Inspection crews and university labs keep asking us for a small robot that takes their cameras and sensors where a wheeled one gets stuck: building sites, crawl spaces, rough ground. I'd like us to make a battery-powered tracked robot platform with flippers at the front. Whether the flippers move is up to you, as long as it gets up a 100 mm kerb and a 40-degree bank with its load on.

It has to carry 9.1 kg on a flat top with at least 250 x 200 mm free, do 0.75 m/s or better on the level with that load, and run for two hours on a charge. Customers swap batteries in the field, without tools and without taking the load off. They also want a sheltered place at the front for a small camera, up to 50 x 25 x 20 mm with its cable plugged in, and a sealed outlet that gives 5 V and 12 V at 3 A each. It works outdoors in rain and mud. Sooner or later somebody will drive it flat out into a wall fully loaded, and it has to drive on afterwards.

One person lifts it out of a car, so keep it under 9.5 kg with the battery and within 560 x 480 x 165 mm, with everything that sticks out. We expect to sell about 100 a year. It's a middle-priced product: cost counts, but not so much that we save on things that then break in the field.

**Design reasoning**

## What the kerb, the bank and the wall ask for

I aim at 6.8 kg bare, but a first sum of the groups gives about 7.9 kg. Loads therefore use 7.9 + 9.1 ≈ 17 kg.

- **Bank:** 17 × 9.81 × sin 40° = 107 N, or 54 N a belt. At 44.25 mm, the radius of the belt's middle line on the wheel, that is 2.4 N m a wheel before friction.
- **Kerb:** the belt must meet a 100 mm edge below the axis of its foremost pulley. I put that axis at 117.5 mm.
- **Wall:** at 0.84 m/s the energy is ½ × 17 × 0.84² = 6 J. If belts, arms and hull give 5.5 mm together, the force peaks at 2 × 6 / 0.0055 ≈ 2,200 N, or 1,100 N on each nose.

## Layout

| Choice | Taken | Alternative | Why it loses |
|---|---|---|---|
| Flippers | Fixed nose arms, one belt a side round everything | Powered arms | Lifting half the weight at the 116 mm arm takes 83 N × 0.116 m = 9.6 N m: two more drives, each with over twice the wheel motors' rated torque |
| Footing | Nine roller pairs a side; both wheels 3 mm higher | Belt flat from wheel to wheel | Contact grows from 187 to 311 mm, and so does the torque to turn on the spot: 0.8 to 1.3 N m a wheel at a friction of 0.8 |
| Motors | Lengthwise along the walls | Crosswise, end to end | Two motors with encoders take 246 of the 253 mm inside and shut the battery in |
| Battery | Drawer in the rear face | Under the lid | The load would have to come off |
| Hull | Bent and welded sheet | Cast or moulded | Tooling doesn't pay at 100 a year |

The 52 mm motors set the hull's depth: 56 mm outside, with 0.5 mm free above and below them. The hull is 256 mm wide. A 4 mm gap and an 84 mm belt on each side make 432 mm.

## From motor to belt

Each side has a 24 V, 50 W gearmotor that gives 1.9 N m at 222 rpm. A mitre pair turns the drive towards the wheel, and a 26:32 spur pair brings it to the axle: 1.9 × 32/26 = 2.34 N m, or 2.25 after losses. The driver's current limit allows 5.5 N m for short times. Speed is 222 × 26/32 = 180 rpm, which is 0.84 m/s.

The 10 mm axle runs in two bearings 20 mm apart, behind a lip seal. A cross pin takes the torque to the wheel hub. Eleven pockets in each wheel take the belt's 42 lugs. Peak pull is 5.5 / 0.04425 = 124 N.

## A nose that takes the blow and sets the belt

The arm is 10 mm thick and carries a fixed shaft with the idler on two bearings. The blow acts 22 mm outside the arm's boss, which makes 24 N m. On the 8 mm seat that is 478 MPa, so the shaft is hardened 420 stainless.

At the hull's wall the lever is 46 mm and the moment 51 N m, too much for 1.5 mm sheet alone. A 5 mm backing plate inside spreads it over the wall's height.

The arm slides 4 mm back and 6 mm forward on its axle block. A jack screw sets the belt to 60 N and also stops the arm from sliding back in a collision. Four clamp screws come out through the front wheel's holes, and the arm then swings up to free the belt.

## Rollers that straddle the lugs

Each rail is sized for 165 N, twice its share of the weight. Its bracket is 2.5 mm sheet. At the wall screws, 165 × 44.75 mm over 96.8 mm of net width gives about 73 MPa. A 4 mm doubler backs those screws.

Lugs pass 0.5 mm below the rail, so wheels, idler and rollers guide the belt, and the rail doesn't.

## Rails that hold the load

On a bank a loose load can slide off onto someone. Two load rails, 280 × 12 × 6 mm, lie on the lid's long edges and offer ten M5 threads to fasten it.

In the wall blow the load pushes forward with 2,200 / 17 × 9.1 ≈ 1,180 N. If its middle lies 100 mm above the rails and its screws sit in the outermost threads, 218 mm apart, each rear one is pulled up with 1,180 × 100 / 218 / 2 ≈ 270 N. Threads in the lid itself would leave that to thin sheet far from the walls. The rails lead it through twelve of the lid's screws into the hull's top flanges: 270 N × 16 mm over about 86 mm of flange gives about 135 MPa. The lid gets no further hole that could leak, but screw heads no longer close its twelve side holes, so the rails are bedded on it in sealant. The load's screws may reach 6 mm into a rail.

## Power, cables and water

The 25.6 V, 6.4 Ah pack holds 164 Wh. Its plug floats by 0.8 mm and finds the socket's 1.3 mm funnel as the drawer shuts. Fuses and the main switch ride in the drawer.

A polycarbonate box on an aluminium base holds the motor driver and the regulator board, with thermal pads down to the base. Each motor has two power wires and one encoder cable, on M12 plugs. Another cable runs to a capped socket in the front camera recess. No cable runs outside.

Foam under lid and door is squeezed by a third onto solid stop rings.

## Pieces and how they are made

| Pieces | Material | Process and what it asks |
|---|---|---|
| Hull tub | 6061-T6, 1.5 mm | Laser, bending, welding; 4 mm inside bends |
| End panels, camera recess | 6061-T4, 1.5 mm | Laser, bending, welding; 3 mm bends |
| Lid, door, box base, backing plates, doublers | 6061-T6 | Laser; flat outlines |
| Battery tray, rail brackets | 5052-H32 | Laser, bending |
| Gearbox cases and plates, arms, roller rails, load rails, handle | 6061-T6 | Milled; rounded pocket corners |
| Axle blocks, wheel hubs, spacers | 6061-T6 | Turned; blocks and hubs then milled |
| Axles, roller pins | Stainless 303 | Turned, ground |
| Idler shafts | Stainless 420 | Turned, hardened, ground |
| Axle gears, pinion shafts | 16MnCr5 | Turned, hobbed, case-hardened, ground |
| Wheel and idler discs, idler cores, rollers, rail spacers | Acetal | Turned or milled |
| Sprocket rings, tray guides | HDPE | Milled |
| Electronics box and its lid | Polycarbonate | Milled |
| Gaskets, battery pad | Foam | Laser |
| Regulator board | FR4 | Etched, parts placed |

Belts, gearmotors, encoders, mitre gears, bearings, seals, pack, driver, connectors and screws are bought. The belt is chevron conveyor belting, spliced endless to order.

## Order of assembly and service

1. Weld and anodise the hull; press in its nuts and bond in the doublers.
2. Build each gearbox on the bench and lower it through the deck. Add axle blocks, backing plates, tray guides and electronics.
3. Fit rails, arms and wheels. Slip the belts on with the arms up, swing these down, tension and clamp.
4. Close the lid, screw it down with the load rails on top, and slide in the drawer.

The battery needs two thumb screws. A belt change leaves the wheels on. The electronics are reached only with the lid's 18 screws out and the load off.

## Check against the brief

| Target | Verdict |
|---|---|
| 560 × 480 × 165 mm | Met: 498 × 432 × 146.5 over handle and cleats; 504 long with the arms fully forward |
| Under 9.5 kg | To be weighed: aim 6.8, sum about 7.9; heavier gearmotors would make it about 8.6, and a 202 Wh pack, at 1.25 kg for 164 Wh, about 8.9. That leaves 0.6 kg for brakes, stop button, a larger recess with its fixing points, the pack's reserve and whatever thicker arms or a stiffer lid add |
| 9.1 kg load | Roller rails and brackets sized for it; lid to be tested |
| Free top 250 × 200 mm | Met: 310 × 210 between the load rails, behind the charge gauge |
| 0.75 m/s loaded | Met: 0.84 at rated motor speed |
| 40° bank | To be tested: 2.4 N m plus friction is above the rated 2.25 and below the peak, so short climbs only. Stronger gearmotors must go in unless I can show that these stand a whole climb without overheating. The belts also need a grip of tan 40° = 0.84, and how high the load may stand before the robot tips over backwards has to be worked out |
| 100 mm kerb | Nose axis at 117.5 mm; grip to be tested |
| Two hours | To be tested: 164 / 50 = 3.3 h at an estimated mean draw of 50 W. Missed if both outlets add their full 51 W: 1.6 h. The pack must hold at least 2 × 101 = 202 Wh plus what the regulators lose, what the new brakes draw to stay open and a reserve for cold and age; I still have to see whether the drawer must grow for it |
| Battery swap | Met by changing the whole drawer: no tools, load stays on. A spare battery therefore needs its own drawer, with switch and fuses |
| Camera 50 × 25 × 20 mm | Missed: the window is 89 × 31 and the recess 24 deep, and an angled plug leaves about 58 mm of width; but its 30 mm outlet has to point forward and stands nearly 20 mm out of the window. The recess must grow until plug and cable bend lie inside it, and the hull must still clear a kerb; where the room comes from has to be worked out |
| 5 V and 12 V, 3 A each | To be tested: the regulator board is meant for it, but its regulators aren't chosen yet |
| Rain and mud | To be tested |
| Wall at full speed | To be tested: I estimate 180 MPa in the arm's ribs, where 6061-T6 yields at about 276. That is for both noses at once. One nose alone, with half the stiffness, gets 2,200 / √2 ≈ 1,560 N and 255 MPa, too close while the 5.5 mm of give is a guess. I must work out the give and this case, and thicken the arms if they fall short |
| 100 a year | Met: no piece we make needs a mould or die of its own |
| Middle price | Not costed: pieces, bought parts and assembly must be priced for 100 a year before release |

Trade-offs, accepted where I ask for no change:

- There is no parking brake and no separate emergency stop; the main switch cuts the supply. The robot could run down a bank into someone, so each gearmotor must get a brake that closes without current; this makes the motors longer, and their room before the electronics box's plugs must still be checked. The main switch and a new stop button in easy reach must each cut drives and brakes, and current from the rolling motors must not hold the brakes open.
- The tensioned belt tilts the idler slightly.
- The camera recess has no fixing holes for what it carries, so it must get sealed fixing points as it grows. A heavy load should be spread, since the lid flexes in the middle; its sag under 9.1 kg is still to be calculated, and too much of it calls for a rib or thicker sheet.

The model that follows has none of these changes yet. I won't release it until all of them are in and I have summed weight, climbing torque and wall blow again.

design.py (build123d, millimetres) builds the pieces and their assembly, and ends with product, the parts list, where each made piece names the folder of its shop programs. Its other words: bodies: what moves as one, the first standing still; joins: how the copies of a body hold; joints: a tree, each at 0 in the pose drawn; couples: gears, screws, belts and cables; rolls: how it runs on the floor; cables: drawn only; order: each copy with the way it comes from, and how far; show: about six seconds of the product at work; along: threaded on before the wire is fixed; carries: the load of its use; yearly: how many are made in a year; spec: the ratings, loads, sizes and flows of such a product; drives: what moves each axis; tools: tool points with their payload. Part 1 of 4:

FILE: design.py
"""15 tracked robot: a welded hull, two belts over fixed nose arms, two geared drives and a battery drawer."""
import functools
from math import asin, atan2, cos, degrees, hypot, pi, radians, sin, sqrt, tan

from build123d import *

# X is forward and Y is left. Names that end in _Y are distances from the middle plane; (from, to) pairs run outward.

SIDES = (-1, 1)  # right, left
PITCH = {2: 0.4, 2.5: 0.45, 3: 0.5, 4: 0.7, 5: 0.8, 8: 1, 12: 1}
CLEAR = {2: 2.3, 2.5: 2.8, 3: 3.4, 4: 4.5, 8: 8.3, 12: 12.3}
SINK = {2.5: 4.9, 3: 6.72}  # ISO 14581 and ISO 10642 heads
CLINCH_HOLE = {2.5: 4.2, 3: 4.2, 4: 5.4}
EDGE, FINE_EDGE = 0.4, 0.3

# Track
TRACK_Y, BELT_W, BELT_T = 174, 84, 2.5  # two polyester plies on the middle line carry the pull; drawn as one solid
CLEATS, CLEAT_H, CLEAT_W, CLEAT_SWEEP, CLEAT_NOSE_R, CLEAT_DRAFT, CLEAT_START = 27, 3, 5, 17.5, 4, 15, 37
PIP_D, PIP_H, PIP_ACROSS = 1.8, 0.5, (-36, -18, 0, 18, 36)
LUGS, LUG_BASE, LUG_TIP, LUG_H, LUG_START = 42, (6, 14), (1, 10.5), 5.3, 9.5
RIVET_D, RIVET_H = 4.5, 0.25  # the flat head over each lug
WHEEL_R, WHEELBASE, WHEEL_LIFT = 43, 311, 3  # it stands on its rollers, and the belt rises to both wheels
BELT_Z = PIP_H + CLEAT_H + BELT_T
AXLE_Z = BELT_Z + WHEEL_LIFT + WHEEL_R
IDLER_R, IDLER_X, IDLER_Z = 23, 406.5, 117.5

# Wheels
DISC_T, RING_T, WEB_T = 12, 18, 4
WHEEL_W = 2 * DISC_T + RING_T
WHEEL_Y = (TRACK_Y - WHEEL_W / 2, TRACK_Y + WHEEL_W / 2)
WHEEL_HOLES, WHEEL_HOLE_D, WHEEL_HOLE_R = 6, 19, 27
SLOTS, SLOT_R, SLOT_ARC, SLOT_CORNER = 3, (7.5, 14.5), 80, 1.6
POCKETS, POCKET_W, POCKET_R, POCKET_DEPTH = 11, 7.8, 2.25, 6
RIM_SCREW_R, RIM_SINK = 39.5, (4.2, 2.5)
RECESS_D, RING_SPIGOT_D, RING_BORE, RING_SPIGOT = 74, 73.8, 70, 1.5
FACE_SINK = (13, 0.8)
HUB_BOSS_D, HUB_FLANGE, HUB_FLAT_R, HUB_SLEEVE_D, HUB_NOSE_D = 20, (36, 5), 10.5, 13, 11
HUB_SCREW_R, HUB_SCREW_TURN, HUB_BORE_L, HUB_SLOT = 14.5, 30, 34, (3.1, 3.7)
POCKETS_ROUND = (0, 2)  # pockets between the first that holds a lug and the first hub slot, rear and front

# Axles: sealed 6900 bearings, DIN 472 ring, 13 x 20 x 4 seal, DIN 6799 clip, DIN 6885 key
AXLE_D, AXLE_COLLAR_D, AXLE_END_Y, FRONT_AXLE_HOLLOW = 10, 13, 186, (6, 35)
AXLE_BEARING, AXLE_BEARING_Y = (10, 22, 6), (121.5, 141.5)
AXLE_SEAT_D = AXLE_BEARING[1] + 0.01  # H7: the standing outer rings slide in, and only the turning inner rings are tight
SEAL, NOSE_D, NOSE_Y = (AXLE_COLLAR_D, 20, 4), 26, 152
SEAT_Y = AXLE_BEARING_Y[1] + AXLE_BEARING[2]
CIRCLIP_GROOVE = (23, 1.1)
AXLE_CLIP, AXLE_TAIL, AXLE_CLIP_AT = (8, 16, 1), 3, 1.8  # the tail stands beyond gear or spacer; the clip's place counts from its end
CROSS_PIN, CROSS_PIN_Y, AXLE_THREAD = (3, 18), 155, 11
KEY = (3, 1.8, 1.4)  # width, depth in the shaft, depth in the hub; at peak torque no flank bears over 90 N/mm2

# Gearbox, about the rear axle. It runs in 10 g of lithium EP grease, NLGI 1, which is topped up through a plug in its top
MODULE, GEAR_TEETH, PINION_TEETH, BACKLASH = 1, 32, 26, 0.1
GEAR_Y, PINION_Y = (109.5, 118), (109, 118)
GEAR_HUB_D, GEAR_HUB_Y, GEAR_FILLET, GEAR_BORE, GEAR_PRESS = 16, 103, 0.5, 9.5, 0.01  # pressed on as well as keyed, so that reversals don't work the key
GEAR_HOLES, PINION_HOLES, LAY_HOLLOW = (10, 4, 10.6), (10, 3, 8.6), (5, 36)  # count, diameter and radius; diameter and depth
LAY_UP = 6
LAY_X = sqrt((MODULE * (GEAR_TEETH + PINION_TEETH) / 2) ** 2 - LAY_UP**2)
MOTOR_Y, MOTOR_Z = 94, AXLE_Z + LAY_UP
MITRE_MODULE, MITRE_TEETH, MITRE_FACE, MITRE_BACK, MITRE_TOE, MITRE_HUB_D, MITRE_SCREW = 1.25, 20, 6, 23, 10, 22, 19
MITRE_BORE, LAY_SHANK_D, LAY_SHOULDER_D, SHIM = 10, 12, 10, (10, 12, 0.5)
MITRE_BEARING, LAY_BEARING = (10, 19, 5), (8, 16, 5)  # a 6800 behind the mitre gear and a 688 beside the pinion
LAY_BEARING_Y = (MOTOR_Y - MITRE_BACK - SHIM[2] - MITRE_BEARING[2], 119)
MITRE_SEAT_D, LAY_SEAT_D = MITRE_BEARING[1] + 0.01, LAY_BEARING[1] + 0.01  # H7 seats, in which the outer rings slide
LAY_FLOAT, MITRE_RELIEF, LAY_RELIEF, LAY_FILLET = 0.3, (16, 0.7), (13, 0.7), 1
CASE_Y, PLATE_Y, CASE_NECK_Y, CASE_BOSS_D = (63.5, 119), (119, 126.5), 68.5, 23
MOTOR_X = LAY_X + MITRE_BACK + 4
CASE_LOW, CASE_TOP, CASE_WALL, CASE_FRONT, CASE_SLAB_Y, CASE_RIM = 19.5, 31.5, 1.6, 6, 97.4, 7
CASE_OUTLINE = [(-CASE_LOW, -CASE_LOW), (MOTOR_X, -CASE_LOW), (MOTOR_X, CASE_TOP), (38, CASE_TOP), (-CASE_LOW, CASE_LOW)]
GEAR_ROOM_R, MITRE_ROOM_R, ROOM_CORNER, CASE_CORNER, PLATE_BEVEL = 17.7, 14.7, 6.5, 4, 3
CASE_SCREWS = [(-15.5, -15.5), (-15.5, 15.5), (42, -14), (42, 26)]
CASE_DOWELS = [(14, -16), (28, 25)]
WALL_SCREWS = [(-15, -8.5), (-15, 8.5), (29, -11), (14, 19.5)]
CASE_SINK, DOWEL, DOWEL_IN_CASE = (6, 3.5), (3, 10), 6
DOWEL_PRESS, DOWEL_SLIP = DOWEL[0] - 0.02, DOWEL[0] + 0.03
FILLER_D, FILLER_X = 6, LAY_X + 4.5
PLATE_POCKET, PLATE_POCKET_X, PLATE_POCKET_DEPTH = (13, 31, 3.5), 45, 6
FLANGE_NOTCH, FLANGE_NOTCH_AT = (30, 16, 4.5), 25.5  # above and below the motor's axis, between its screws

# Gearmotor and encoder
MOTOR_D, MOTOR_FLANGE_T, MOTOR_SQUARE, MOTOR_PILOT = 52, 5, 41, (28, 2.5)
GEARHEAD_L, CAN_D, MOTOR_L, MOTOR_LEAD_R = 42, 45, 108, 19
ENCODER, ENCODER_SCREW_R = (30, 15), 9.5
MOTOR_THREAD, MOTOR_KEY_L, GEAR_KEY_L = 8.5, 12, 14

# Hull; the tub's harder temper takes the larger bend
SHEET, BEND_R, TUB_BEND_R, LEAN = 1.5, 3, 4, 8
OUTER_R = BEND_R + SHEET
HULL_Y, HULL_Z, HULL_X, OPENING_Y = 128, (30, 86), (-26, 336), 103
FLOOR_Z = HULL_Z[0] + SHEET
FACE_L = 51.3
LID, LID_R, LID_X = (338, 242, SHEET), 8, 148
LID_ROW_Y, LID_PITCH, LID_END, LID_END_PITCH, LID_BORDER = 111, 54.5, 161.5, 76, 8
LID_SIDE_SCREWS = [(LID_PITCH * (i - 2.5), s * LID_ROW_Y) for s in SIDES for i in range(6)]
LID_END_SCREWS = [(s * LID_END, LID_END_PITCH * i) for s in SIDES for i in (-1, 0, 1)]
LID_SCREWS = LID_SIDE_SCREWS + LID_END_SCREWS
LOAD_RAIL, LOAD_THREAD, LOAD_POINTS = (280, 12, 6), 5, [LID_PITCH * i for i in range(-2, 3)]  # it ends 1 short of the charge gauge; the M5 threads lie midway between its screws
GASKET_T, GASKET_GAP = 1.5, 1  # foam, squeezed by a third onto solid stops
DOOR_GASKET_T, DOOR_GAP = 3, 2
LID_STOP, DOOR_STOP = (3, 6, GASKET_GAP), (5, 10, DOOR_GAP)  # DIN 988 rings
LID_Z = HULL_Z[1] + GASKET_GAP
PANEL_NUT = (LID_X - LID_END - HULL_X[0], HULL_X[1] - LID_X - LID_END)
SEAM, WINDOW_R = 0.2, 2
GAUGE, GAUGE_AT, GAUGE_SCREWS, GAUGE_LEAD, GAUGE_LENS = (14, 44, 5), (296, 85), (-17.5, 0), 12, (2, 22, 4, 8)
RECESS, RECESS_V, RECESS_SOCKET = (90, 32, 24), -25, 10  # camera recess

# Nose arms and idlers
BLOCK_D, BLOCK_FLATS, BLOCK_NOSE_D, BLOCK_Y, BLOCK_SINK = 55, 41, 28, (HULL_Y, 138), (7.5, 4.5)
BLOCK_SCREWS = [(i * 15.5, j * 9.5) for i in SIDES for j in SIDES]
BLOCK_HOLES, BLOCK_HOLE_D = [(0, s * 20.5) for s in SIDES], 10
ARM_SCREW_R, ARM_SCREW_ANGLES, ARM_SLOT_W = 23.5, (60, 120, 240, 300), 4.3  # all four lie behind the front wheel's holes at once
BACKING_T, BACKING_R, BACKING_GAP = 5, 2, 2.5  # its front edge follows the front panel, clear of the weld
BACKING_FOOT, BACKING_TOP, BACKING_TIP = -16.5, 28, 6  # about the axle, it fills the flat of the wall; the front finger's tip
BACKING_EDGE = [(13, 16.5), (-11, 16.5), (-19.5, BACKING_TOP), (-27.5, BACKING_TOP), (-27.5, 21), (-19.5, 7), (-19.5, -3), (-38.5, -7.5), (-38.5, BACKING_FOOT)]
FINGER_SCREWS = [(-34, -11.5), (-23, 23.5)]  # M3, in the two rear fingers, behind the front wheel
# Arm, shaft, bearings and backing plate are sized for running into a wall at full speed with the payload: 1100 N on each idler
ARM_T, ARM_ROOT, ARM_ROOT_R, ARM_TIP_R = 10, (-6, 8), 22, 8.5
ARM_Y = (BLOCK_Y[1], BLOCK_Y[1] + ARM_T)
ARM_CLAMP_T, ARM_CLAMP_R = 8, 31.5  # the wide root is thinner, under its clamp screws
ARM_TRAVEL, JACK_SCREW = (-4, 6), (5, 20)  # back and forward; each millimetre takes up 1.7 of belt
ARM_FOOT, ARM_FOOT_R = [(-24, -26), (20, -26), (28.5, -9)], 6
ARM_BOSS = (15, 4)  # lengthens the idler shaft's seat
ARM_TIP = (IDLER_X - WHEELBASE, IDLER_Z - AXLE_Z)
ARM_POCKETS, ARM_POCKET_DEPTH, ARM_RIB, ARM_POCKET_R, ARM_FLOOR_R = [(35, 48), (51, 77), (80, 100)], 3, 2.5, 3.2, 1.5
IDLER_HOLE_D, IDLER_HOLE_R, IDLER_SINK, IDLER_TURN = 9, 12.5, (5, 5), (-3, 67)
IDLER_BEARING, IDLER_BORE, IDLER_CORE_D, IDLER_RECESS = (8, 16, 5), 13, 32, 4  # sealed 688 bearings in the core
IDLER_SEAT_D = IDLER_BEARING[1] - 0.04  # press fit in acetal
CORE_L = RING_T + 2 * IDLER_RECESS
CORE_Y = (TRACK_Y - CORE_L / 2, TRACK_Y + CORE_L / 2)
SHAFT_SEAT_D, SHAFT_PRESS, SHAFT_SHOULDER_D, IDLER_RING_L = 8, 0.02, 10, 12
COLLAR = (5, 16, 9)

# Spacers: bore, outside and length
BUSHES = {"Bearing spacer": (AXLE_D + 0.2, 13, AXLE_BEARING_Y[1] - AXLE_BEARING_Y[0] - AXLE_BEARING[2]),
          "Gear spacer": (AXLE_D + 0.2, 13, AXLE_BEARING_Y[0] - GEAR_Y[1]),  # on the front axles it lies against the clip
          "Idler spacer ring": (COLLAR[0] + 0.2, SHAFT_SHOULDER_D, IDLER_RING_L)}

# Roller rails
RAIL_X, ROLLERS, ROLLER_PITCH = 152, 9, 23.4
ROLLER_D, ROLLER_W, ROLLER_BOSS, ROLLER_SINK, ROLLER_BORE = 16.5, 8.5, (6, 0.3), (8, 0.5), 3.1  # end play enough to push a roller back from its clip
ROLLER_Z = BELT_Z + ROLLER_D / 2
ROLLER_ALONG = [ROLLER_PITCH * (i - (ROLLERS - 1) / 2) for i in range(ROLLERS)]
RAIL_L, RAIL_W, RAIL_Z = 196, 18, (BELT_Z + LUG_H + 0.5, 20)  # the lugs pass under the rail, so that only wheels and rollers guide them
RAIL_GROOVE, RAIL_FLARE, RAIL_BEVEL = (13.5, 2.2), (1.2, 2.8), 0.6  # room for a lug that a stone lifts
RAIL_WINDOW, RAIL_WINDOWS = (15, 11, 3.5), [ROLLER_PITCH * (i - 1.5) for i in range(4)]
ROLLER_OUT, ROLLER_PIN_D, ROLLER_PIN_L, ROLLER_CLIP = 18.5, 3, 40, (2.3, 6, 0.6)
ROLLER_CLIP_AT = ROLLER_OUT - ROLLER_SINK[1] + 0.1
RAIL_SPACER, RAIL_SCREWS = (169, 6), (-80.5, -60.5, 60.5, 80.5)
SPACER_WINDOW, SPACER_WINDOWS = (12, 3.5), [(-36, 17), (0, 37), (36, 17)]  # width and radius; middles and lengths
BRACKET_L, BRACKET_T, BRACKET_R, BRACKET_TOP, BRACKET_Y = 108, 2.5, 3, 46, 182
BRACKET_SCREWS, BRACKET_SCREW_Z = (-49.5, -23, 23, 49.5), 40.5
BRACKET_Z = RAIL_Z[1] + RAIL_SPACER[1]
DOUBLER_T, DOUBLER_Z, DOUBLER_FINGER, DOUBLER_R = 4, (36, 47, 80), (8, 5), 2  # foot, top of the bar and fingertips; a finger's root and tip

# Battery drawer. On the rear face u runs across and v up from the end of the top bend.
BAY_W, BAY_V = (115, 110), (-3.5, -26, -45.5)  # the narrower foot leads the tray to its guides, over a sill that clears the weld
DOOR, DOOR_V, DOOR_R, DOOR_LAND = (180, 51, 2), -25.5, 4, 5
HANDLE_OUT, HANDLE_IN, HANDLE_T, HANDLE_V, HANDLE_R = [(70, 0), (68, 13), (45, 30)], [(47, 0), (47, 17), (39, 24.5)], 15, -17, 5
HANDLE_SCREW_U, HANDLE_THREAD, HANDLE_HOLLOW_U, HANDLE_HOLLOW = 52.5, 7.5, 61.5, (10, 12)
SWITCH_AT, SWITCH_THROW = (25, -21.5), 15
SWITCH_BODY = (15, 26, 16)
THUMB_AT, JACK_AT, BACK_SCREW_AT = (81, -23.5), (-22, -31.5), (40, -32)
THUMB_NECK, THUMB_THREAD = (3, 6.6), 3
TRAY_W, TRAY_Z, TRAY_FRONT, TRAY_R, TRAY_SIDE, TRAY_NOSE = 108, 36.8, 240.5, 2, 10, (8, 2)
BACK_W, BACK_V, TAB = 94, -23, (72, 37.5, 6)  # the tray's back wall; the plug's tab, and the gap between its legs
PACK, PACK_R, PACK_END_R, PACK_X, STRAP = (212, 102, 36), 6, 2, 116, (20, 1)  # the pack may be 1 larger or smaller each way
PACK_PAD, PACK_PAD_GAP, STRAP_LAP = (30, 30, 6), 4, 20  # foam, squeezed by a third, takes up its length
STOP, STOP_SLOT, STOP_SLOT_Z, STOP_WINDOW = (30, 12.5), (21.5, 2.5), 8, (22, 35)  # the pack's end stops
TRAY_WINDOWS, TRAY_WINDOW = (72, 162), (84, 90)
FUSE, FUSE_AT, FUSE_EAR, FUSE_EAR_T = (12, 32, 14), (-1, 14), -10, 3.5
DIODE, DIODE_AT, DIODE_HOLE, DIODE_PITCH, DIODE_LEAD = (10, 15.5, 3.5), (0, -42), 3.5, 2.54, 4  # TO-220F
GUIDE, GUIDE_X, GUIDE_Y, GUIDE_PLAY, GUIDE_LIP_Y = (250, 9.5, 18), 108, 48, 0.25, 52.6
GUIDE_FLARE, GUIDE_MOUTH = (1.2, 6), (1.5, 12)  # up and down, and sideways
GUIDE_SCREWS, GUIDE_SCREW_Y, INSERT = (-105, 0, 105), 52, (4, 4)  # M3 brass inserts
# Blind-mate drawer connector: the plug floats on two shoulder screws, and the socket's funnel centres it
DOCK_Z, DOCK_FLANGE, DOCK_SCREW, DOCK_POLE = 65, (33, 14, 2.5), 13.5, 3.6
PLUG_BODY, PLUG_NOSE, PLUG_TAPER = (16, 8.4, 6), (13.4, 5.8, 12), (0.6, 2)
SOCKET_BODY, SOCKET_POCKET, SOCKET_FUNNEL = (19, 11.4, 7.5), (14, 6.4, 11), (1.3, 3.5)
DOCK_FLOAT, DOCK_SHOULDER = 0.8, (3.5, SHEET + 0.2)

# Electronics box: polycarbonate walls and lid on an aluminium base, which takes the boards' heat to the hull's floor
BOX, BOX_X, BOX_WALL, BOX_CORNER = (60, 162, 42), 277, 3, 5.5
BOX_LID_T, BOX_THREAD, BOX_BOSS_R, BOX_REBATE = 3, 8, 4, 2
STANDOFF_H, PAD = 6, (44, 24, 5)  # the headers' tails stay 2.4 above the base
# The lid's front edge lies under the deck: it slides beneath four keepers, which stay in, and only its four rear screws come out
BOX_BOSS_X, KEEPER, KEEPER_HEAD, KEEPER_THREAD = 31.5, (4, BOX_LID_T + 0.1), (8, 1.6), 6
BOX_SCREWS = [(x, s * y) for x, y in ((-27.5, 80.5), (-BOX_BOSS_X, 42)) for s in SIDES]  # they straddle the plug's tab
BOX_KEEPERS = [(BOX_BOSS_X, s * y) for y in (75, 52) for s in SIDES]  # they straddle the recess liner
BOX_POSTS = BOX_SCREWS[:2] + BOX_KEEPERS[:2]
BOX_Z = FLOOR_Z + SHEET
SOCKET_X, ENCODER_SOCKET_Y = 10, 63.5  # M12 x 1: motor and accessory in each end wall, the encoders in the rear wall
DRIVER, DRIVER_Y, DRIVER_HOLES = (52, 74, 1.6), -38, (45, 67)
BOARD, BOARD_R, BOARD_Y, BOARD_HOLES = (52, 72, 1.6), 2, 38, (45, 64)
BOARD_SCREWS = [(i * w / 2, y + j * l / 2) for y, (w, l) in ((DRIVER_Y, DRIVER_HOLES), (BOARD_Y, BOARD_HOLES)) for i in SIDES for j in SIDES]
BOARD_PLUGS = {"supply": ((0, -29), 2, 3.96), "outputs": ((-2, 29.5), 4, 3.96), "gauge": ((13.5, 29.5), 2, 2.5)}  # middle, pins, pitch; JST VH and XH
BOARD_Z = FLOOR_Z + STANDOFF_H

UP, DOWN = (Align.CENTER, Align.CENTER, Align.MIN), (Align.CENTER, Align.CENTER, Align.MAX)
# The sloped end face, seen from an end panel: the origin lies where the top bend ends, and Z points out of the hull.
FACE = Plane((OUTER_R * cos(radians(LEAN)), 0, -OUTER_R * (1 + sin(radians(LEAN)))), (0, 1, 0), (cos(radians(LEAN)), 0, -sin(radians(LEAN))))
REAR_PANEL, FRONT_PANEL = Location((HULL_X[0], 0, HULL_Z[1]), (0, 0, 180)), Location((HULL_X[1], 0, HULL_Z[1]))
REAR_FACE, FRONT_FACE = REAR_PANEL * FACE.location, FRONT_PANEL * FACE.location


def polar(r, angle, about=(0, 0)):
    return about[0] + r * cos(radians(angle)), about[1] + r * sin(radians(angle))


def circle_of(r, count, start=0):
    return [polar(r, start + 360 * i / count) for i in range(count)]


def at_z(points, z):
    return [(*p, z) for p in points]


def drill(d, depth):
    """A flat-bottomed hole down from the current locations."""
    Cylinder(d / 2, depth, align=DOWN, mode=Mode.SUBTRACT)


def blind_thread(d, depth):
    """A tapped hole down from the current locations, drilled two pitches deeper."""
    core, end = (d - PITCH[d]) / 2, depth + 2 * PITCH[d]
    drill(d, depth)
    drill(2 * core, end)
    with Locations((0, 0, -end)):
        Cone(0, core, core / tan(radians(59)), align=DOWN, mode=Mode.SUBTRACT)


def seat(d, depth, lead=EDGE):
    """A bore down from the current locations, with a lead-in."""
    drill(d, depth)
    Cone(d / 2, d / 2 + lead, lead, align=DOWN, mode=Mode.SUBTRACT)


def stepped(start, steps, lead=EDGE):
    """The (r, z) outline of a turned piece from its steps (diameter, end), with a lead-in at both ends and every shoulder."""
    points, radii = [], [0, *(d / 2 for d, _ in steps), 0]
    for before, r, after, (_, end) in zip(radii, radii[1:], radii[2:], steps):
        points += [(r - lead, start), (r, start + lead)] if r - before > lead + 0.05 else [(r, start)]
        points += [(r, end - lead), (r - lead, end)] if r - after > lead + 0.05 else [(r, end)]
        start = end
    return points


def turned(outline):
    """Adds the solid of that outline about Z."""
    with BuildSketch(Plane.XZ) as half:
        Polygon((0, outline[0][1]), *outline, (0, outline[-1][1]), align=None)
    revolve(half.sketch, Axis.Z)


def bush(bore, outside, length):
    with BuildPart() as part:
        turned(stepped(0, [(outside, length)], FINE_EDGE))
        with Locations((0, 0, length), Location((0, 0, 0), (180, 0, 0))):
            seat(bore, length, FINE_EDGE)
    return part.part


def flared_slot(plane, length, width, flare):
    """A groove's outline along X. flare: how much wider each flank stands at the ends, and over what length."""
    quarter = [(length / 2, width / 2 + flare[0]), (length / 2 - flare[1], width / 2)]
    half = quarter + [(-x, y) for x, y in quarter[::-1]]
    with BuildSketch(plane) as slot:
        Polygon(*half, *[(-x, -y) for x, y in half], align=None)
    return slot.sketch


def bent_strip(plane, points, thickness, radius):
    """The section of bent sheet along its middle line."""
    with BuildSketch(plane) as section:
        with BuildLine():
            FilletPolyline(*points, radius=radius + thickness / 2)
        trace(line_width=thickness)
    return section.sketch


# ---------------------------------------------------------------- track


# What the belt wraps, about the rear axle: first and last roller, front wheel, idler, rear wheel
PULLEYS = [*[((RAIL_X + s * ROLLER_ALONG[-1], ROLLER_Z - AXLE_Z), ROLLER_D / 2) for s in SIDES],
           ((WHEELBASE, 0), WHEEL_R), ((IDLER_X, IDLER_Z - AXLE_Z), IDLER_R), ((0, 0), WHEEL_R)]


def belt_headings():
    """The headings of its straight runs, anticlockwise as seen from the right."""
    pairs = zip(PULLEYS, PULLEYS[1:] + PULLEYS[:1])
    return [degrees(atan2(b[1] - a[1], b[0] - a[0]) + asin((ra - rb) / hypot(b[0] - a[0], b[1] - a[1]))) % 360 for (a, ra), (b, rb) in pairs]


HEADINGS = [*belt_headings(), 360]
RUNS = [(polar(ra + BELT_T / 2, h - 90, a), polar(rb + BELT_T / 2, h - 90, b)) for (a, ra), (b, rb), h in zip(PULLEYS, PULLEYS[1:] + PULLEYS[:1], HEADINGS)]
WRAPS = list(zip(PULLEYS[1:] + PULLEYS[:1], HEADINGS, HEADINGS[1:]))
RUN_L, WRAP_L = [hypot(b[0] - a[0], b[1] - a[1]) for a, b in RUNS], [(r + BELT_T / 2) * radians(h1 - h0) for (_, r), h0, h1 in WRAPS]
BELT_L = sum(RUN_L + WRAP_L)


def belt_plane(s):
    """The plane that touches the belt's middle line s from the first roller's foot; Z points out of the loop."""
    s %= BELT_L
    for (start, _), ((centre, r), h0, h1), run, wrap in zip(RUNS, WRAPS, RUN_L, WRAP_L):
        if s <= run + wrap:
            heading = h0 + (h1 - h0) * max(s - run, 0) / wrap
            point = polar(s, h0, start) if s <= run else polar(r + BELT_T / 2, heading - 90, centre)
            return Plane((*point, 0), (*polar(1, heading), 0), (*polar(1, heading - 90), 0))
        s -= run + wrap


def belt_loop(out):
    """All that lies within the belt's inner face, grown by out."""
    with BuildSketch() as loop:
        with BuildLine():
            arcs = [CenterArc(centre, r + out, h0 - 90, h1 - h0) for (centre, r), h0, h1 in WRAPS]
            for a, b in zip(arcs, arcs[1:] + arcs[:1]):
                Line(a @ 1, b @ 0)
        make_face()
    return loop.sketch


@functools.cache
def make_track_belt():
    """Chevron belting as its fabricator delivers it: slit, spliced endless, and with the lugs riveted through it."""
    stations = [CLEAT_START + BELT_L * i / CLEATS for i in range(CLEATS)]
    lugs = [belt_plane(LUG_START + BELT_L * i / LUGS) for i in range(LUGS)]
    half, back, reach = BELT_W / 2, (CLEAT_SWEEP + CLEAT_W) / 2, 9
    pips = [belt_plane(s + CLEAT_W / 2 - back + CLEAT_SWEEP * abs(y) / half) * Pos(0, y) for s in stations for y in PIP_ACROSS]
    with BuildPart() as chevron:
        with BuildSketch(Plane.XY.offset(BELT_T / 2 + CLEAT_H + 1 - reach)):
            vee = Polygon((back, half), (back - CLEAT_W, half), (-back, 0), (back - CLEAT_W, -half), (back, -half), (CLEAT_W - back, 0), align=None)
            fillet(vee.vertices().sort_by(Axis.X)[0], CLEAT_NOSE_R)
            offset(amount=(reach - 1) * tan(radians(CLEAT_DRAFT)), kind=Kind.INTERSECTION)
        extrude(amount=reach, taper=CLEAT_DRAFT)
    with BuildPart() as wedge:
        with BuildSketch():
            Rectangle(*[base + (base - tip) * BELT_T / 2 / LUG_H for base, tip in zip(LUG_BASE, LUG_TIP)])
        with BuildSketch(Plane.XY.offset(-BELT_T / 2 - LUG_H)):
            Rectangle(*LUG_TIP)
        loft(ruled=True)
    with BuildPart() as belt:
        with Locations([belt_plane(s) for s in stations]):
            add(chevron.part)
        extrude(belt_loop(BELT_T + CLEAT_H), half, both=True, mode=Mode.INTERSECT)
        extrude(belt_loop(BELT_T), half, both=True)
        extrude(belt_loop(0), BELT_W, both=True, mode=Mode.SUBTRACT)
        with Locations(lugs):
            add(wedge.part)
        with BuildSketch([pip * Pos(0, 0, BELT_Z - BELT_T / 2) for pip in pips]):
            RegularPolygon(PIP_D / 2, 8)
        extrude(amount=-2 * PIP_H)
        with BuildSketch(lugs):
            Circle(RIVET_D / 2)
        extrude(amount=BELT_T / 2 + RIVET_H)
    return belt.part


def wheel_turn(front):
    """The angle at which a wheel's pockets stand over the lugs."""
    run = 1 if front else 3  # the one that leads onto it
    past = (LUG_START - sum(RUN_L[:run + 1] + WRAP_L[:run])) % (BELT_L / LUGS)
    return HEADINGS[run] - 90 + degrees(past / (WHEEL_R + BELT_T / 2)) + (POCKETS_ROUND[front] + 0.5) * 360 / POCKETS


RIM_SCREWS, HUB_SCREWS = circle_of(RIM_SCREW_R, POCKETS), circle_of(HUB_SCREW_R, 3, HUB_SCREW_TURN)


def hub_slots():
    with BuildSketch() as slots:
        Circle(SLOT_R[1])
        Circle(SLOT_R[0], mode=Mode.SUBTRACT)
        with BuildSketch(mode=Mode.INTERSECT):
            for middle in range(0, 360, 360 // SLOTS):
                Polygon((0, 0), polar(WHEEL_R, middle - SLOT_ARC / 2), polar(WHEEL_R, middle + SLOT_ARC / 2), align=None)
        fillet([v for v in slots.vertices() if abs(v.Y) > 0.01], SLOT_CORNER)
    return slots.sketch


def make_outer_wheel_disc():
    with BuildPart() as disc:
        Cylinder(WHEEL_R, DISC_T, align=UP)
        chamfer(disc.edges().sort_by(Axis.Z)[-1], EDGE)
        with Locations(Rot(180, 0, 0)):
            seat(RECESS_D, DISC_T - WEB_T)
        with Locations(Location((0, 0, DISC_T - WEB_T), (180, 0, 0))):
            seat(HUB_NOSE_D, WEB_T)
        with Locations((0, 0, DISC_T)):
            drill(*FACE_SINK)
            with Locations(circle_of(WHEEL_HOLE_R, WHEEL_HOLES)):
                drill(WHEEL_HOLE_D, DISC_T)
            with Locations(RIM_SCREWS):
                drill(CLEAR[2], DISC_T)
                drill(*RIM_SINK)
        extrude(hub_slots(), DISC_T, dir=(0, 0, 1), mode=Mode.SUBTRACT)
    return disc.part


def make_inner_wheel_disc():
    with BuildPart() as disc:
        Cylinder(WHEEL_R, DISC_T, align=UP)
        chamfer(disc.edges().sort_by(Axis.Z)[0], EDGE)
        with Locations((0, 0, WEB_T)):
            seat(HUB_BOSS_D, WEB_T)
        with Locations((0, 0, DISC_T)):
            seat(RECESS_D, DISC_T - WEB_T)
            with Locations(circle_of(WHEEL_HOLE_R, WHEEL_HOLES)):
                drill(WHEEL_HOLE_D, DISC_T)
            with Locations(RIM_SCREWS):
                drill(2, DISC_T)
        with Locations([Location(p, (180, 0, 0)) for p in at_z(HUB_SCREWS, 0)]):
            CounterSinkHole(CLEAR[3] / 2, SINK[3] / 2, WEB_T, 90)
    return disc.part


def sprocket_pocket():
    """The first of the pockets that take the lugs."""
    root = WHEEL_R - POCKET_DEPTH + POCKET_R
    mouth = (sqrt(WHEEL_R**2 - (POCKET_W / 2) ** 2), POCKET_W / 2)
    flank = degrees(atan2(mouth[1], mouth[0] - root) - asin(POCKET_R / hypot(mouth[0] - root, mouth[1])))
    touch = polar(POCKET_R, flank + 90, (root, 0))
    beyond = polar(3, flank, mouth)
    with BuildSketch(Rot(0, 0, 180 / POCKETS)) as pocket:
        with BuildLine():
            Polyline(touch, beyond, (beyond[0], -beyond[1]), (touch[0], -touch[1]))
            ThreePointArc(touch, (root - POCKET_R, 0), (touch[0], -touch[1]))
        make_face()
    return pocket.sketch


def make_sprocket_ring():
    """Round pocket floors."""
    with BuildPart() as ring:
        with BuildSketch():
            Circle(WHEEL_R)
            with PolarLocations(0, POCKETS):
                add(sprocket_pocket(), mode=Mode.SUBTRACT)
        extrude(amount=RING_T / 2, both=True)
        Cylinder(RING_SPIGOT_D / 2, RING_T + 2 * RING_SPIGOT)
        Hole(RING_BORE / 2)
        with Locations(RIM_SCREWS):
            Hole(CLEAR[2] / 2)
    return ring.part


HUB_L = WHEEL_W - FACE_SINK[1]
HUB_OUTLINE = stepped(0, [(HUB_BOSS_D - 0.08, WEB_T), (HUB_FLANGE[0], WEB_T + HUB_FLANGE[1]), (HUB_SLEEVE_D, WHEEL_W - WEB_T - 0.5), (HUB_NOSE_D - 0.08, HUB_L)])


def hub_flats():
    with BuildSketch() as flats:
        RegularPolygon(HUB_FLAT_R, 3, major_radius=False, rotation=HUB_SCREW_TURN)
    return flats.sketch


def make_wheel_hub():
    """Only its nose is seen."""
    with BuildPart() as hub:
        turned(HUB_OUTLINE)
        extrude(hub_flats(), HUB_L, mode=Mode.INTERSECT)
        with Locations(Rot(180, 0, 0)):
            seat(AXLE_D, HUB_BORE_L, FINE_EDGE)
        Hole(CLEAR[4] / 2)
        Box(HUB_SLOT[0], HUB_BOSS_D, HUB_SLOT[1], align=UP, mode=Mode.SUBTRACT)
        with Locations(HUB_SCREWS):
            Hole(3 / 2)
    return hub.part


# ---------------------------------------------------------------- axles and gearbox

AXLE_STEPS = [(AXLE_D - 0.02, AXLE_BEARING_Y[0] - 1), (AXLE_D, SEAT_Y), (AXLE_COLLAR_D, WHEEL_Y[0]), (AXLE_D - 0.03, AXLE_END_Y)]
DRIVE_AXLE_STEPS = [(GEAR_BORE + GEAR_PRESS, GEAR_Y[1] + 0.5), *AXLE_STEPS]
AXLE_Y = (GEAR_HUB_Y - AXLE_TAIL, GEAR_Y[1] - AXLE_TAIL)  # where the rear and the front axles begin
GEAR_KEY_Y = (GEAR_HUB_Y + GEAR_Y[1]) / 2
CLIP_PLAY = 0.05


def from_y(y, steps):
    return [(d, end - y) for d, end in steps]


def groove(core, z, width, outside):
    """Cuts a clip's groove into a shaft along Z."""
    with BuildSketch(Plane.XY.offset(z)) as ring:
        Circle(outside)
        Circle(core / 2, mode=Mode.SUBTRACT)
    extrude(ring.sketch, width, mode=Mode.SUBTRACT)


def key_outline(d, z, length):
    """A key's outline on the floor of its seat, in the +X side of a shaft along Z."""
    width, depth, _ = KEY
    with BuildSketch(Plane((d / 2 - depth, 0, z), (0, 0, 1), (1, 0, 0))) as outline:
        SlotOverall(length, width)
    return outline.sketch


def key_seat(d, z, length):
    extrude(key_outline(d, z, length), d / 2, mode=Mode.SUBTRACT)


def keyed_bore(d):
    with BuildSketch() as bore:
        Circle(d / 2)
        Rectangle(d / 2 + KEY[2], KEY[0], align=(Align.MIN, Align.CENTER))
    return bore.sketch


def hollow(d, depth):
    """A drilled hole down from the current locations, with the drill's point."""
    drill(d, depth)
    with Locations((0, 0, -depth)):
        Cone(0, d / 2, d / 2 / tan(radians(59)), align=DOWN, mode=Mode.SUBTRACT)


def web_holes(holes):
    """Where a gear's lightening holes lie; none faces the keyway."""
    return circle_of(holes[2], holes[0], 180 / holes[0])


def axle_body(y, steps):
    """Adds an axle that begins at y, with its clip's groove, cross hole and end thread."""
    turned(stepped(0, from_y(y, steps), FINE_EDGE))
    groove(AXLE_CLIP[0], AXLE_CLIP_AT, AXLE_CLIP[2] + CLIP_PLAY, AXLE_D)
    with Locations(Location((0, 0, CROSS_PIN_Y - y), (90, 0, 0))):
        Hole(CROSS_PIN[0] / 2)
    with Locations((0, 0, AXLE_END_Y - y)):
        blind_thread(4, AXLE_THREAD)


def make_axle():
    """The driven axle is solid. Its bearings pass over the gear's seat."""
    with BuildPart() as axle:
        axle_body(AXLE_Y[0], DRIVE_AXLE_STEPS)
        key_seat(GEAR_BORE, GEAR_KEY_Y - AXLE_Y[0], GEAR_KEY_L)
    return axle.part


def make_front_axle():
    with BuildPart() as axle:
        axle_body(AXLE_Y[1], AXLE_STEPS)
        with Locations(Rot(180, 0, 0)):
            hollow(*FRONT_AXLE_HOLLOW)
    return axle.part


def make_bearing_spacer():
    return bush(*BUSHES["Bearing spacer"])


def make_gear_spacer():
    return bush(*BUSHES["Gear spacer"])


def flank_angle(r, pitch_r, module, backlash):
    """Half the angle that a 20 degree involute tooth takes at the radius r."""
    base = pitch_r * cos(radians(20))
    involute = lambda radius: (t := sqrt(max(radius**2 / base**2 - 1, 0))) - atan2(t, 1)
    return degrees((pi * module / 2 - backlash) / (2 * pitch_r) + involute(pitch_r) - involute(r))


def spur_outline(teeth):
    pitch_r = MODULE * teeth / 2
    radii = (pitch_r - 1.25 * MODULE, pitch_r - 0.2 * MODULE, pitch_r + MODULE)
    with BuildSketch() as outline:
        with BuildLine():
            for i in range(teeth):
                middle = 360 * i / teeth
                rise, fall, following = ([polar(r, m + way * flank_angle(r, pitch_r, MODULE, BACKLASH)) for r in radii] for m, way in ((middle, -1), (middle, 1), (middle + 360 / teeth, -1)))
                ThreePointArc(*rise)
                RadiusArc(rise[2], fall[2], -radii[2])
                ThreePointArc(*fall)
                Line(fall[0], following[0])
        make_face()
    return outline.sketch


def make_axle_gear():
    """The origin lies where the hub meets the wheel."""
    width, hub = GEAR_Y[1] - GEAR_Y[0], GEAR_Y[0] - GEAR_HUB_Y
    with BuildPart() as gear:
        extrude(spur_outline(GEAR_TEETH), width, dir=(0, 0, 1))
        Cylinder(GEAR_HUB_D / 2, hub, align=DOWN)
        fillet([e for e in gear.edges().filter_by(GeomType.CIRCLE) if e.arc_center.Z == 0 and abs(e.radius - GEAR_HUB_D / 2) < 0.01], GEAR_FILLET)
        chamfer(gear.edges().sort_by(Axis.Z)[0], EDGE)
        extrude(keyed_bore(GEAR_BORE), width + hub, both=True, mode=Mode.SUBTRACT)
        with Locations((0, 0, width), Location((0, 0, -hub), (180, 0, 0))):
            seat(GEAR_BORE, width)
        with Locations(web_holes(GEAR_HOLES)):
            Hole(GEAR_HOLES[1] / 2)
    return gear.part


LAY_END = LAY_BEARING_Y[1] + LAY_BEARING[2]
LAY_STEPS = [(MITRE_BORE, MOTOR_Y - MITRE_TOE), (LAY_SHANK_D, PINION_Y[0]), (MODULE * (PINION_TEETH + 2), PINION_Y[1]), (LAY_SHOULDER_D, LAY_BEARING_Y[1]), (LAY_BEARING[0], LAY_END)]
LAY_OUTLINE = stepped(LAY_BEARING_Y[0] - MOTOR_Y, from_y(MOTOR_Y, LAY_STEPS), FINE_EDGE)
MITRE_KEY = (MITRE_BACK + MITRE_TOE) / 2


def make_pinion_shaft():
    """The origin lies where the motor's axis crosses it."""
    with BuildPart() as shaft:
        turned(LAY_OUTLINE)
        fillet([e for e in shaft.edges().filter_by(GeomType.CIRCLE) if e.arc_center.Z == PINION_Y[0] - MOTOR_Y and e.radius < LAY_SHANK_D], LAY_FILLET)
        groove(MODULE * (PINION_TEETH - 2.6), PINION_Y[0] - MOTOR_Y, PINION_Y[1] - PINION_Y[0], PINION_TEETH)
        with Locations((0, 0, PINION_Y[0] - MOTOR_Y)):
            add(extrude(spur_outline(PINION_TEETH), PINION_Y[1] - PINION_Y[0], dir=(0, 0, 1), mode=Mode.PRIVATE))
        key_seat(MITRE_BORE, -MITRE_KEY, MOTOR_KEY_L)
        with Locations(web_holes(PINION_HOLES)):
            Hole(PINION_HOLES[1] / 2)
        with Locations((0, 0, LAY_END - MOTOR_Y)):
            hollow(*LAY_HOLLOW)
    return shaft.part


def axle_bore(y):
    """Cuts the seats of bearings, circlip and seal along Z, in a housing whose origin lies at y."""
    with Locations(Location((0, 0, PLATE_Y[0] - y), (180, 0, 0))):
        seat(AXLE_SEAT_D, SEAT_Y - PLATE_Y[0])
    with Locations((0, 0, NOSE_Y - y)):
        seat(SEAL[1], NOSE_Y - SEAT_Y)
    with Locations((0, 0, AXLE_BEARING_Y[0] - y)):
        drill(*CIRCLIP_GROOVE)


def case_outline():
    with BuildSketch() as outline:
        Polygon(*CASE_OUTLINE, align=None)
        fillet([v for v in outline.vertices() if v.X < MOTOR_X - 1], CASE_CORNER)
    return outline.sketch


def mitre_room(grow=0, front=MOTOR_X - CASE_FRONT):
    r = MITRE_ROOM_R + grow
    with BuildSketch() as room:
        with Locations((LAY_X, LAY_UP)):
            Circle(r)
            Rectangle(front - LAY_X, 2 * r, align=(Align.MIN, Align.CENTER))
        if not grow:
            fillet(room.vertices().group_by(Axis.X)[-1], ROOM_CORNER)
    return room.sketch


def case_neck():
    """The case's section round the mitre gears, with the motor's flange."""
    with BuildSketch() as neck:
        add(mitre_room(CASE_WALL, MOTOR_X))
        with Locations((MOTOR_X, -CASE_LOW)):
            Rectangle(CASE_FRONT, CASE_LOW + CASE_TOP, align=(Align.MAX, Align.MIN))
        fillet([v for v in neck.vertices() if abs(v.X - MOTOR_X + CASE_FRONT) < 0.01 and abs(v.Y - LAY_UP) < MITRE_ROOM_R + CASE_WALL + 1], ROOM_CORNER)
    return neck.sketch


def case_hood():
    """The case's section round the spur gears."""
    with BuildSketch() as hood:
        add(case_neck())
        Circle(GEAR_ROOM_R + CASE_WALL)
        fillet([v for v in hood.vertices() if abs(hypot(v.X, v.Y) - GEAR_ROOM_R - CASE_WALL) < 0.01 and v.X > 0], ROOM_CORNER)
    return hood.sketch


def plate_pocket():
    with BuildSketch() as pocket:
        with Locations((PLATE_POCKET_X, LAY_UP)):
            RectangleRounded(*PLATE_POCKET)
    return pocket.sketch


def flange_notches():
    with BuildSketch(Plane((MOTOR_X, LAY_UP, MOTOR_Y - CASE_Y[1]), (0, 0, -1), (1, 0, 0))) as notches:
        with Locations([(0, s * FLANGE_NOTCH_AT) for s in SIDES]):
            RectangleRounded(*FLANGE_NOTCH)
    return notches.sketch


@functools.cache
def make_right_gearbox_plate():
    thickness = PLATE_Y[1] - PLATE_Y[0]
    with BuildPart() as plate:
        extrude(case_outline(), thickness)
        chamfer(plate.edges().group_by(Axis.Z)[-1], PLATE_BEVEL)
        extrude(Pos(0, 0, thickness) * plate_pocket(), -PLATE_POCKET_DEPTH, mode=Mode.SUBTRACT)
        turned(stepped(0, [(NOSE_D, NOSE_Y - PLATE_Y[0])]))
        axle_bore(PLATE_Y[0])
        with Locations(Location((LAY_X, LAY_UP, 0), (180, 0, 0))):
            seat(LAY_SEAT_D, LAY_BEARING[2] + LAY_FLOAT)
            drill(LAY_RELIEF[0], LAY_BEARING[2] + LAY_FLOAT + LAY_RELIEF[1])
        with Locations(at_z(CASE_SCREWS, thickness)):
            drill(CLEAR[3], thickness)
            drill(*CASE_SINK)
        with Locations(at_z(WALL_SCREWS, thickness)):
            drill(4, thickness)
        with Locations([Location(p, (180, 0, 0)) for p in at_z(CASE_DOWELS, 0)]):
            seat(DOWEL_SLIP, thickness, FINE_EDGE)
    return plate.part


MOTOR_SCREWS = [(i * MOTOR_SQUARE / 2, j * MOTOR_SQUARE / 2) for i in SIDES for j in SIDES]
FILLER = Location((FILLER_X, LAY_UP + MITRE_ROOM_R + CASE_WALL, MOTOR_Y - CASE_Y[1]), (-90, 0, 0))  # on the right case; it is reached with the lid off


@functools.cache
def make_right_gearbox_case():
    """The origin lies on the axle, in the face that meets the plate."""
    depth, slab = CASE_Y[1] - CASE_Y[0], CASE_Y[1] - CASE_SLAB_Y
    room = CASE_Y[1] - LAY_BEARING_Y[0] - MITRE_BEARING[2]
    with BuildPart() as case:
        extrude(case_outline(), -CASE_RIM)
        extrude(case_hood(), slab, dir=(0, 0, -1))
        extrude(case_neck(), CASE_Y[1] - CASE_NECK_Y, dir=(0, 0, -1))
        with Locations((LAY_X, LAY_UP)):
            Cylinder(CASE_BOSS_D / 2, depth, align=DOWN)
        extrude(flange_notches(), -CASE_FRONT - ROOM_CORNER, mode=Mode.SUBTRACT)
        extrude(mitre_room(), room, dir=(0, 0, -1), mode=Mode.SUBTRACT)
        drill(2 * GEAR_ROOM_R, slab - CASE_WALL)
        with Locations((LAY_X, LAY_UP, -room)):
            seat(MITRE_SEAT_D, MITRE_BEARING[2])
            drill(MITRE_RELIEF[0], MITRE_BEARING[2] + MITRE_RELIEF[1])
        with Locations(FILLER):
            drill(FILLER_D, CASE_WALL)
        with Locations(CASE_SCREWS):
            drill(3, CASE_RIM)
        with Locations(CASE_DOWELS):
            seat(DOWEL_PRESS, DOWEL_IN_CASE, FINE_EDGE)
            drill(DOWEL[0] - 0.2, CASE_RIM)
        with Locations(Location((MOTOR_X, LAY_UP, MOTOR_Y - CASE_Y[1]), (0, 90, 0))):
            seat(MOTOR_PILOT[0], CASE_FRONT + ROOM_CORNER)
            with Locations(MOTOR_SCREWS):
                blind_thread(3, MOTOR_THREAD)
    return case.part


def make_left_gearbox_plate():
    with BuildPart() as plate:
        add(mirror(make_right_gearbox_plate(), Plane.XZ, mode=Mode.PRIVATE))
    return plate.part


def make_left_gearbox_case():
    with BuildPart() as case:
        add(mirror(make_right_gearbox_case(), Plane.XZ, mode=Mode.PRIVATE))
    return case.part


BLOCK_OUTLINE = stepped(0, from_y(PLATE_Y[0], [(NOSE_D, BLOCK_Y[0]), (BLOCK_D, BLOCK_Y[1]), (BLOCK_NOSE_D, NOSE_Y)]))
ARM_SCREWS = [polar(ARM_SCREW_R, angle) for angle in ARM_SCREW_ANGLES]


def make_axle_block():
    with BuildPart() as block:
        turned(BLOCK_OUTLINE)
        Box(BLOCK_FLATS, 2 * BLOCK_D, BLOCK_D, align=UP, mode=Mode.INTERSECT)
        axle_bore(PLATE_Y[0])
        with Locations((0, 0, BLOCK_Y[1] - PLATE_Y[0])):
            with Locations(BLOCK_SCREWS):
                drill(CLEAR[4], BLOCK_Y[1] - BLOCK_Y[0])
                drill(*BLOCK_SINK)
            with Locations(ARM_SCREWS):
                drill(4, BLOCK_Y[1] - BLOCK_Y[0])
            with Locations(BLOCK_HOLES):
                drill(BLOCK_HOLE_D, BLOCK_Y[1] - BLOCK_Y[0])
    return block.part


def backing_outline():
    foot, top = (HULL_X[1] + hull_end(AXLE_Z + z) - BACKING_GAP - WHEELBASE for z in (BACKING_FOOT, BACKING_TOP))
    with BuildSketch() as outline:
        Polygon((foot, BACKING_FOOT), (top, BACKING_TOP), (top - BACKING_TIP, BACKING_TOP), *BACKING_EDGE, align=None)
        fillet(outline.vertices(), BACKING_R)
        Circle((NOSE_D + 0.4) / 2, mode=Mode.SUBTRACT)
    return outline.sketch


def make_backing_plate():
    """Takes the axle block's screws inside the wall, and leads the nose arm's moment to the floor, the top flange and the front panel"""
    with BuildPart() as plate:
        extrude(backing_outline(), BACKING_T)
        with Locations(BLOCK_SCREWS):
            Hole(4 / 2)
        with Locations(FINGER_SCREWS):
            Hole(3 / 2)
    return plate.part

# ---------------------------------------------------------------- nose arms and idlers

ARM_L = hypot(ARM_TIP[0] - ARM_ROOT[0], ARM_TIP[1] - ARM_ROOT[1])
ARM_RISE = degrees(atan2(ARM_TIP[1] - ARM_ROOT[1], ARM_TIP[0] - ARM_ROOT[0]))
ARM_TAPER = degrees(asin((ARM_ROOT_R - ARM_TIP_R) / ARM_L))
ARM_LEVEL, ARM_EYE = Rot(0, 0, -ARM_RISE), polar(hypot(*ARM_TIP), degrees(atan2(*ARM_TIP[::-1])) - ARM_RISE)  # the piece lies along its X


def arm_outline():
    top, bottom = polar(ARM_TIP_R, ARM_RISE + 90 - ARM_TAPER, ARM_TIP), polar(ARM_TIP_R, ARM_RISE - 90 + ARM_TAPER, ARM_TIP)
    back, front = ARM_FOOT[0][0], ARM_FOOT[-1][0]
    heel = (back, top[1] - (top[0] - back) * tan(radians(ARM_RISE - ARM_TAPER)))
    throat = (front, bottom[1] - (bottom[0] - front) * tan(radians(ARM_RISE + ARM_TAPER)))
    with BuildSketch(ARM_LEVEL) as outline:
        with BuildLine():
            FilletPolyline(top, heel, *ARM_FOOT, throat, bottom, radius=ARM_FOOT_R)
            ThreePointArc(bottom, polar(ARM_TIP_R, ARM_RISE, ARM_TIP), top)
        make_face()
    return outline.sketch


def arm_pockets():
    edge = lambda s: (ARM_ROOT_R - ARM_RIB) / cos(radians(ARM_TAPER)) - s * tan(radians(ARM_TAPER))
    with BuildSketch(ARM_LEVEL * Location((*ARM_ROOT, 0), (0, 0, ARM_RISE))) as pockets:
        for a, b in ARM_POCKETS:
            Polygon((a, ARM_RIB / 2), (b, ARM_RIB / 2), (b, edge(b)), (a, edge(a)), align=None)
        mirror(about=Plane.XZ)
        fillet(pockets.vertices(), ARM_POCKET_R)
    return pockets.sketch


ARM_SLOTS_AT = ARM_LEVEL * Pos(-sum(ARM_TRAVEL) / 2, 0)


def arm_clamp_face():
    with BuildSketch(ARM_SLOTS_AT) as face:
        Circle(ARM_CLAMP_R)
    return face.sketch


def arm_slots():
    """The arm slides on the axle block's nose, and a jack screw that bears on the nose sets and keeps the belt's tension.
    The four clamp screws come out through the front wheel's holes; the arm then swings up and frees the belt"""
    travel = ARM_TRAVEL[1] - ARM_TRAVEL[0]
    with BuildSketch(ARM_SLOTS_AT) as slots:
        SlotCenterToCenter(travel, BLOCK_NOSE_D + 0.3)
        with Locations(ARM_SCREWS):
            SlotCenterToCenter(travel, ARM_SLOT_W)
    return slots.sketch


JACK_HOLE, JACK_THREAD = ARM_LEVEL * Location((ARM_FOOT[-1][0], 0, ARM_CLAMP_T / 2 - ARM_T), (0, 90, 0)), ARM_FOOT[-1][0] - BLOCK_NOSE_D / 2


@functools.cache
def make_right_nose_arm():
    with BuildPart() as arm:
        extrude(arm_outline(), ARM_T, dir=(0, 0, -1))
        chamfer(arm.edges().group_by(Axis.Z)[0] + arm.edges().group_by(Axis.Z)[-1], EDGE)
        extrude(arm_pockets(), ARM_POCKET_DEPTH, dir=(0, 0, -1), mode=Mode.SUBTRACT)
        fillet(arm.edges(Select.LAST).group_by(Axis.Z)[0], ARM_FLOOR_R)
        extrude(arm_clamp_face(), ARM_CLAMP_T - ARM_T, mode=Mode.SUBTRACT)
        extrude(arm_slots(), -ARM_T, mode=Mode.SUBTRACT)
        with Locations(ARM_EYE):
            Cylinder(ARM_BOSS[0] / 2, ARM_BOSS[1], align=UP)
        with Locations((*ARM_EYE, ARM_BOSS[1])):
            seat(SHAFT_SEAT_D, ARM_T + ARM_BOSS[1])
        with Locations(JACK_HOLE):
            drill(JACK_SCREW[0], JACK_THREAD)
    return arm.part


def make_left_nose_arm():
    with BuildPart() as arm:
        add(mirror(make_right_nose_arm(), Plane.XZ, mode=Mode.PRIVATE))
    return arm.part


COLLAR_Y = (ARM_Y[0] - COLLAR[2], CORE_Y[1] + IDLER_RING_L)
SHAFT_STEPS = [(COLLAR[0], ARM_Y[0] + 0.3), (SHAFT_SEAT_D + SHAFT_PRESS, ARM_Y[1] + ARM_BOSS[1]), (SHAFT_SHOULDER_D, CORE_Y[0]),
               (IDLER_BEARING[0], CORE_Y[1] - 0.2), (COLLAR[0], COLLAR_Y[1] + COLLAR[2])]
SHAFT_OUTLINE = stepped(0, from_y(COLLAR_Y[0], SHAFT_STEPS), FINE_EDGE)
IDLER_SCREWS, IDLER_HOLES = circle_of(IDLER_HOLE_R, 3), circle_of(IDLER_HOLE_R, 3, 60)


def make_idler_shaft():
    with BuildPart() as shaft:
        turned(SHAFT_OUTLINE)
    return shaft.part


def make_idler_spacer_ring():
    return bush(*BUSHES["Idler spacer ring"])


def idler_disc(outer):
    with BuildPart() as disc:
        Cylinder(IDLER_R, DISC_T, align=DOWN)
        chamfer(disc.edges().filter_by(GeomType.CIRCLE), EDGE)
        seat(IDLER_BORE, DISC_T, FINE_EDGE)
        with Locations(Location((0, 0, -DISC_T), (180, 0, 0))):
            seat(IDLER_CORE_D, IDLER_RECESS)
        with Locations(IDLER_HOLES):
            drill(IDLER_HOLE_D, DISC_T)
        with Locations(IDLER_SCREWS):
            drill(CLEAR[2.5] if outer else 2.5, DISC_T)
            if outer:
                drill(*IDLER_SINK)
    return disc.part


def make_outer_idler_disc():
    return idler_disc(outer=True)


def make_inner_idler_disc():
    return idler_disc(outer=False)


CORE_OUTLINE = stepped(-CORE_L / 2, [(IDLER_CORE_D - 0.06, CORE_L / 2)], FINE_EDGE)


def make_idler_core():
    """It centres both discs, which shut the bearings into its ends"""
    with BuildPart() as core:
        turned(CORE_OUTLINE)
        Hole(IDLER_BORE / 2)
        with Locations((0, 0, CORE_L / 2), Location((0, 0, -CORE_L / 2), (180, 0, 0))):
            seat(IDLER_SEAT_D, IDLER_BEARING[2], FINE_EDGE)
        with Locations(IDLER_SCREWS):
            Hole(CLEAR[2.5] / 2)
    return core.part


# ---------------------------------------------------------------- roller rails

ROLLER_OUTLINE = stepped(-ROLLER_W - ROLLER_BOSS[1], [(ROLLER_BOSS[0], -ROLLER_W), (ROLLER_D, 0)], FINE_EDGE)
PIN_PRESS = ROLLER_PIN_D + 0.02
PIN_OUTLINE = stepped(-ROLLER_PIN_L / 2, [(PIN_PRESS, ROLLER_PIN_L / 2)], FINE_EDGE)


def make_roller():
    with BuildPart() as roller:
        turned(ROLLER_OUTLINE)
        Hole(ROLLER_BORE / 2)
        drill(*ROLLER_SINK)
    return roller.part


def make_roller_pin():
    with BuildPart() as pin:
        turned(PIN_OUTLINE)
        for z in (ROLLER_CLIP_AT, -ROLLER_CLIP_AT - ROLLER_CLIP[2] - CLIP_PLAY):
            groove(ROLLER_CLIP[0], z, ROLLER_CLIP[2] + CLIP_PLAY, ROLLER_PIN_D)
    return pin.part


def rail_outline():
    with BuildSketch() as outline:
        with Locations((0, sum(RAIL_Z) / 2 - ROLLER_Z)):
            RectangleRounded(RAIL_L, RAIL_Z[1] - RAIL_Z[0], 3)
    return outline.sketch


def rail_windows():
    with BuildSketch(Plane.XZ) as windows:
        with Locations([(x, 0) for x in RAIL_WINDOWS]):
            RectangleRounded(*RAIL_WINDOW)
    return windows.sketch


def spacer_windows():
    with BuildSketch() as windows:
        for x, length in SPACER_WINDOWS:
            with Locations((x, 0)):
                RectangleRounded(length, *SPACER_WINDOW)
    return windows.sketch


def make_roller_rail():
    """Y is up, and the origin lies on the middle pin."""
    with BuildPart() as rail:
        extrude(rail_outline(), RAIL_W / 2, both=True)
        with Locations([Location((x, 0, s * RAIL_W / 2), (90 - 90 * s, 0, 0)) for x in ROLLER_ALONG for s in SIDES]):
            seat(ROLLER_PIN_D, RAIL_W, FINE_EDGE)
        lugs_way = flared_slot(Plane.XZ.offset(ROLLER_Z - RAIL_Z[0]), RAIL_L, RAIL_GROOVE[0], RAIL_FLARE)
        extrude(lugs_way, RAIL_GROOVE[1], both=True, mode=Mode.SUBTRACT)
        with BuildSketch(Plane((0, RAIL_Z[0] - ROLLER_Z, 0), (0, 0, -1), (1, 0, 0))):
            Trapezoid(RAIL_GROOVE[0] + 2 * RAIL_BEVEL, RAIL_BEVEL, 45, align=(Align.CENTER, Align.MIN))
        extrude(amount=RAIL_L / 2, both=True, mode=Mode.SUBTRACT)
        extrude(rail_windows(), RAIL_W, both=True, mode=Mode.SUBTRACT)
        with Locations([Location((x, 0, 0), (90, 0, 0)) for x in RAIL_SCREWS]):
            Hole(2.5 / 2)
    return rail.part


def make_rail_spacer():
    with BuildPart() as spacer:
        Box(RAIL_SPACER[0], RAIL_W, RAIL_SPACER[1], align=UP)
        extrude(spacer_windows(), RAIL_SPACER[1], mode=Mode.SUBTRACT)
        with Locations([(x, 0) for x in RAIL_SCREWS]):
            Hole(CLEAR[2.5] / 2)
        with Locations([(x, 0) for x in BRACKET_SCREWS]):
            Hole(2.5 / 2)
    return spacer.part
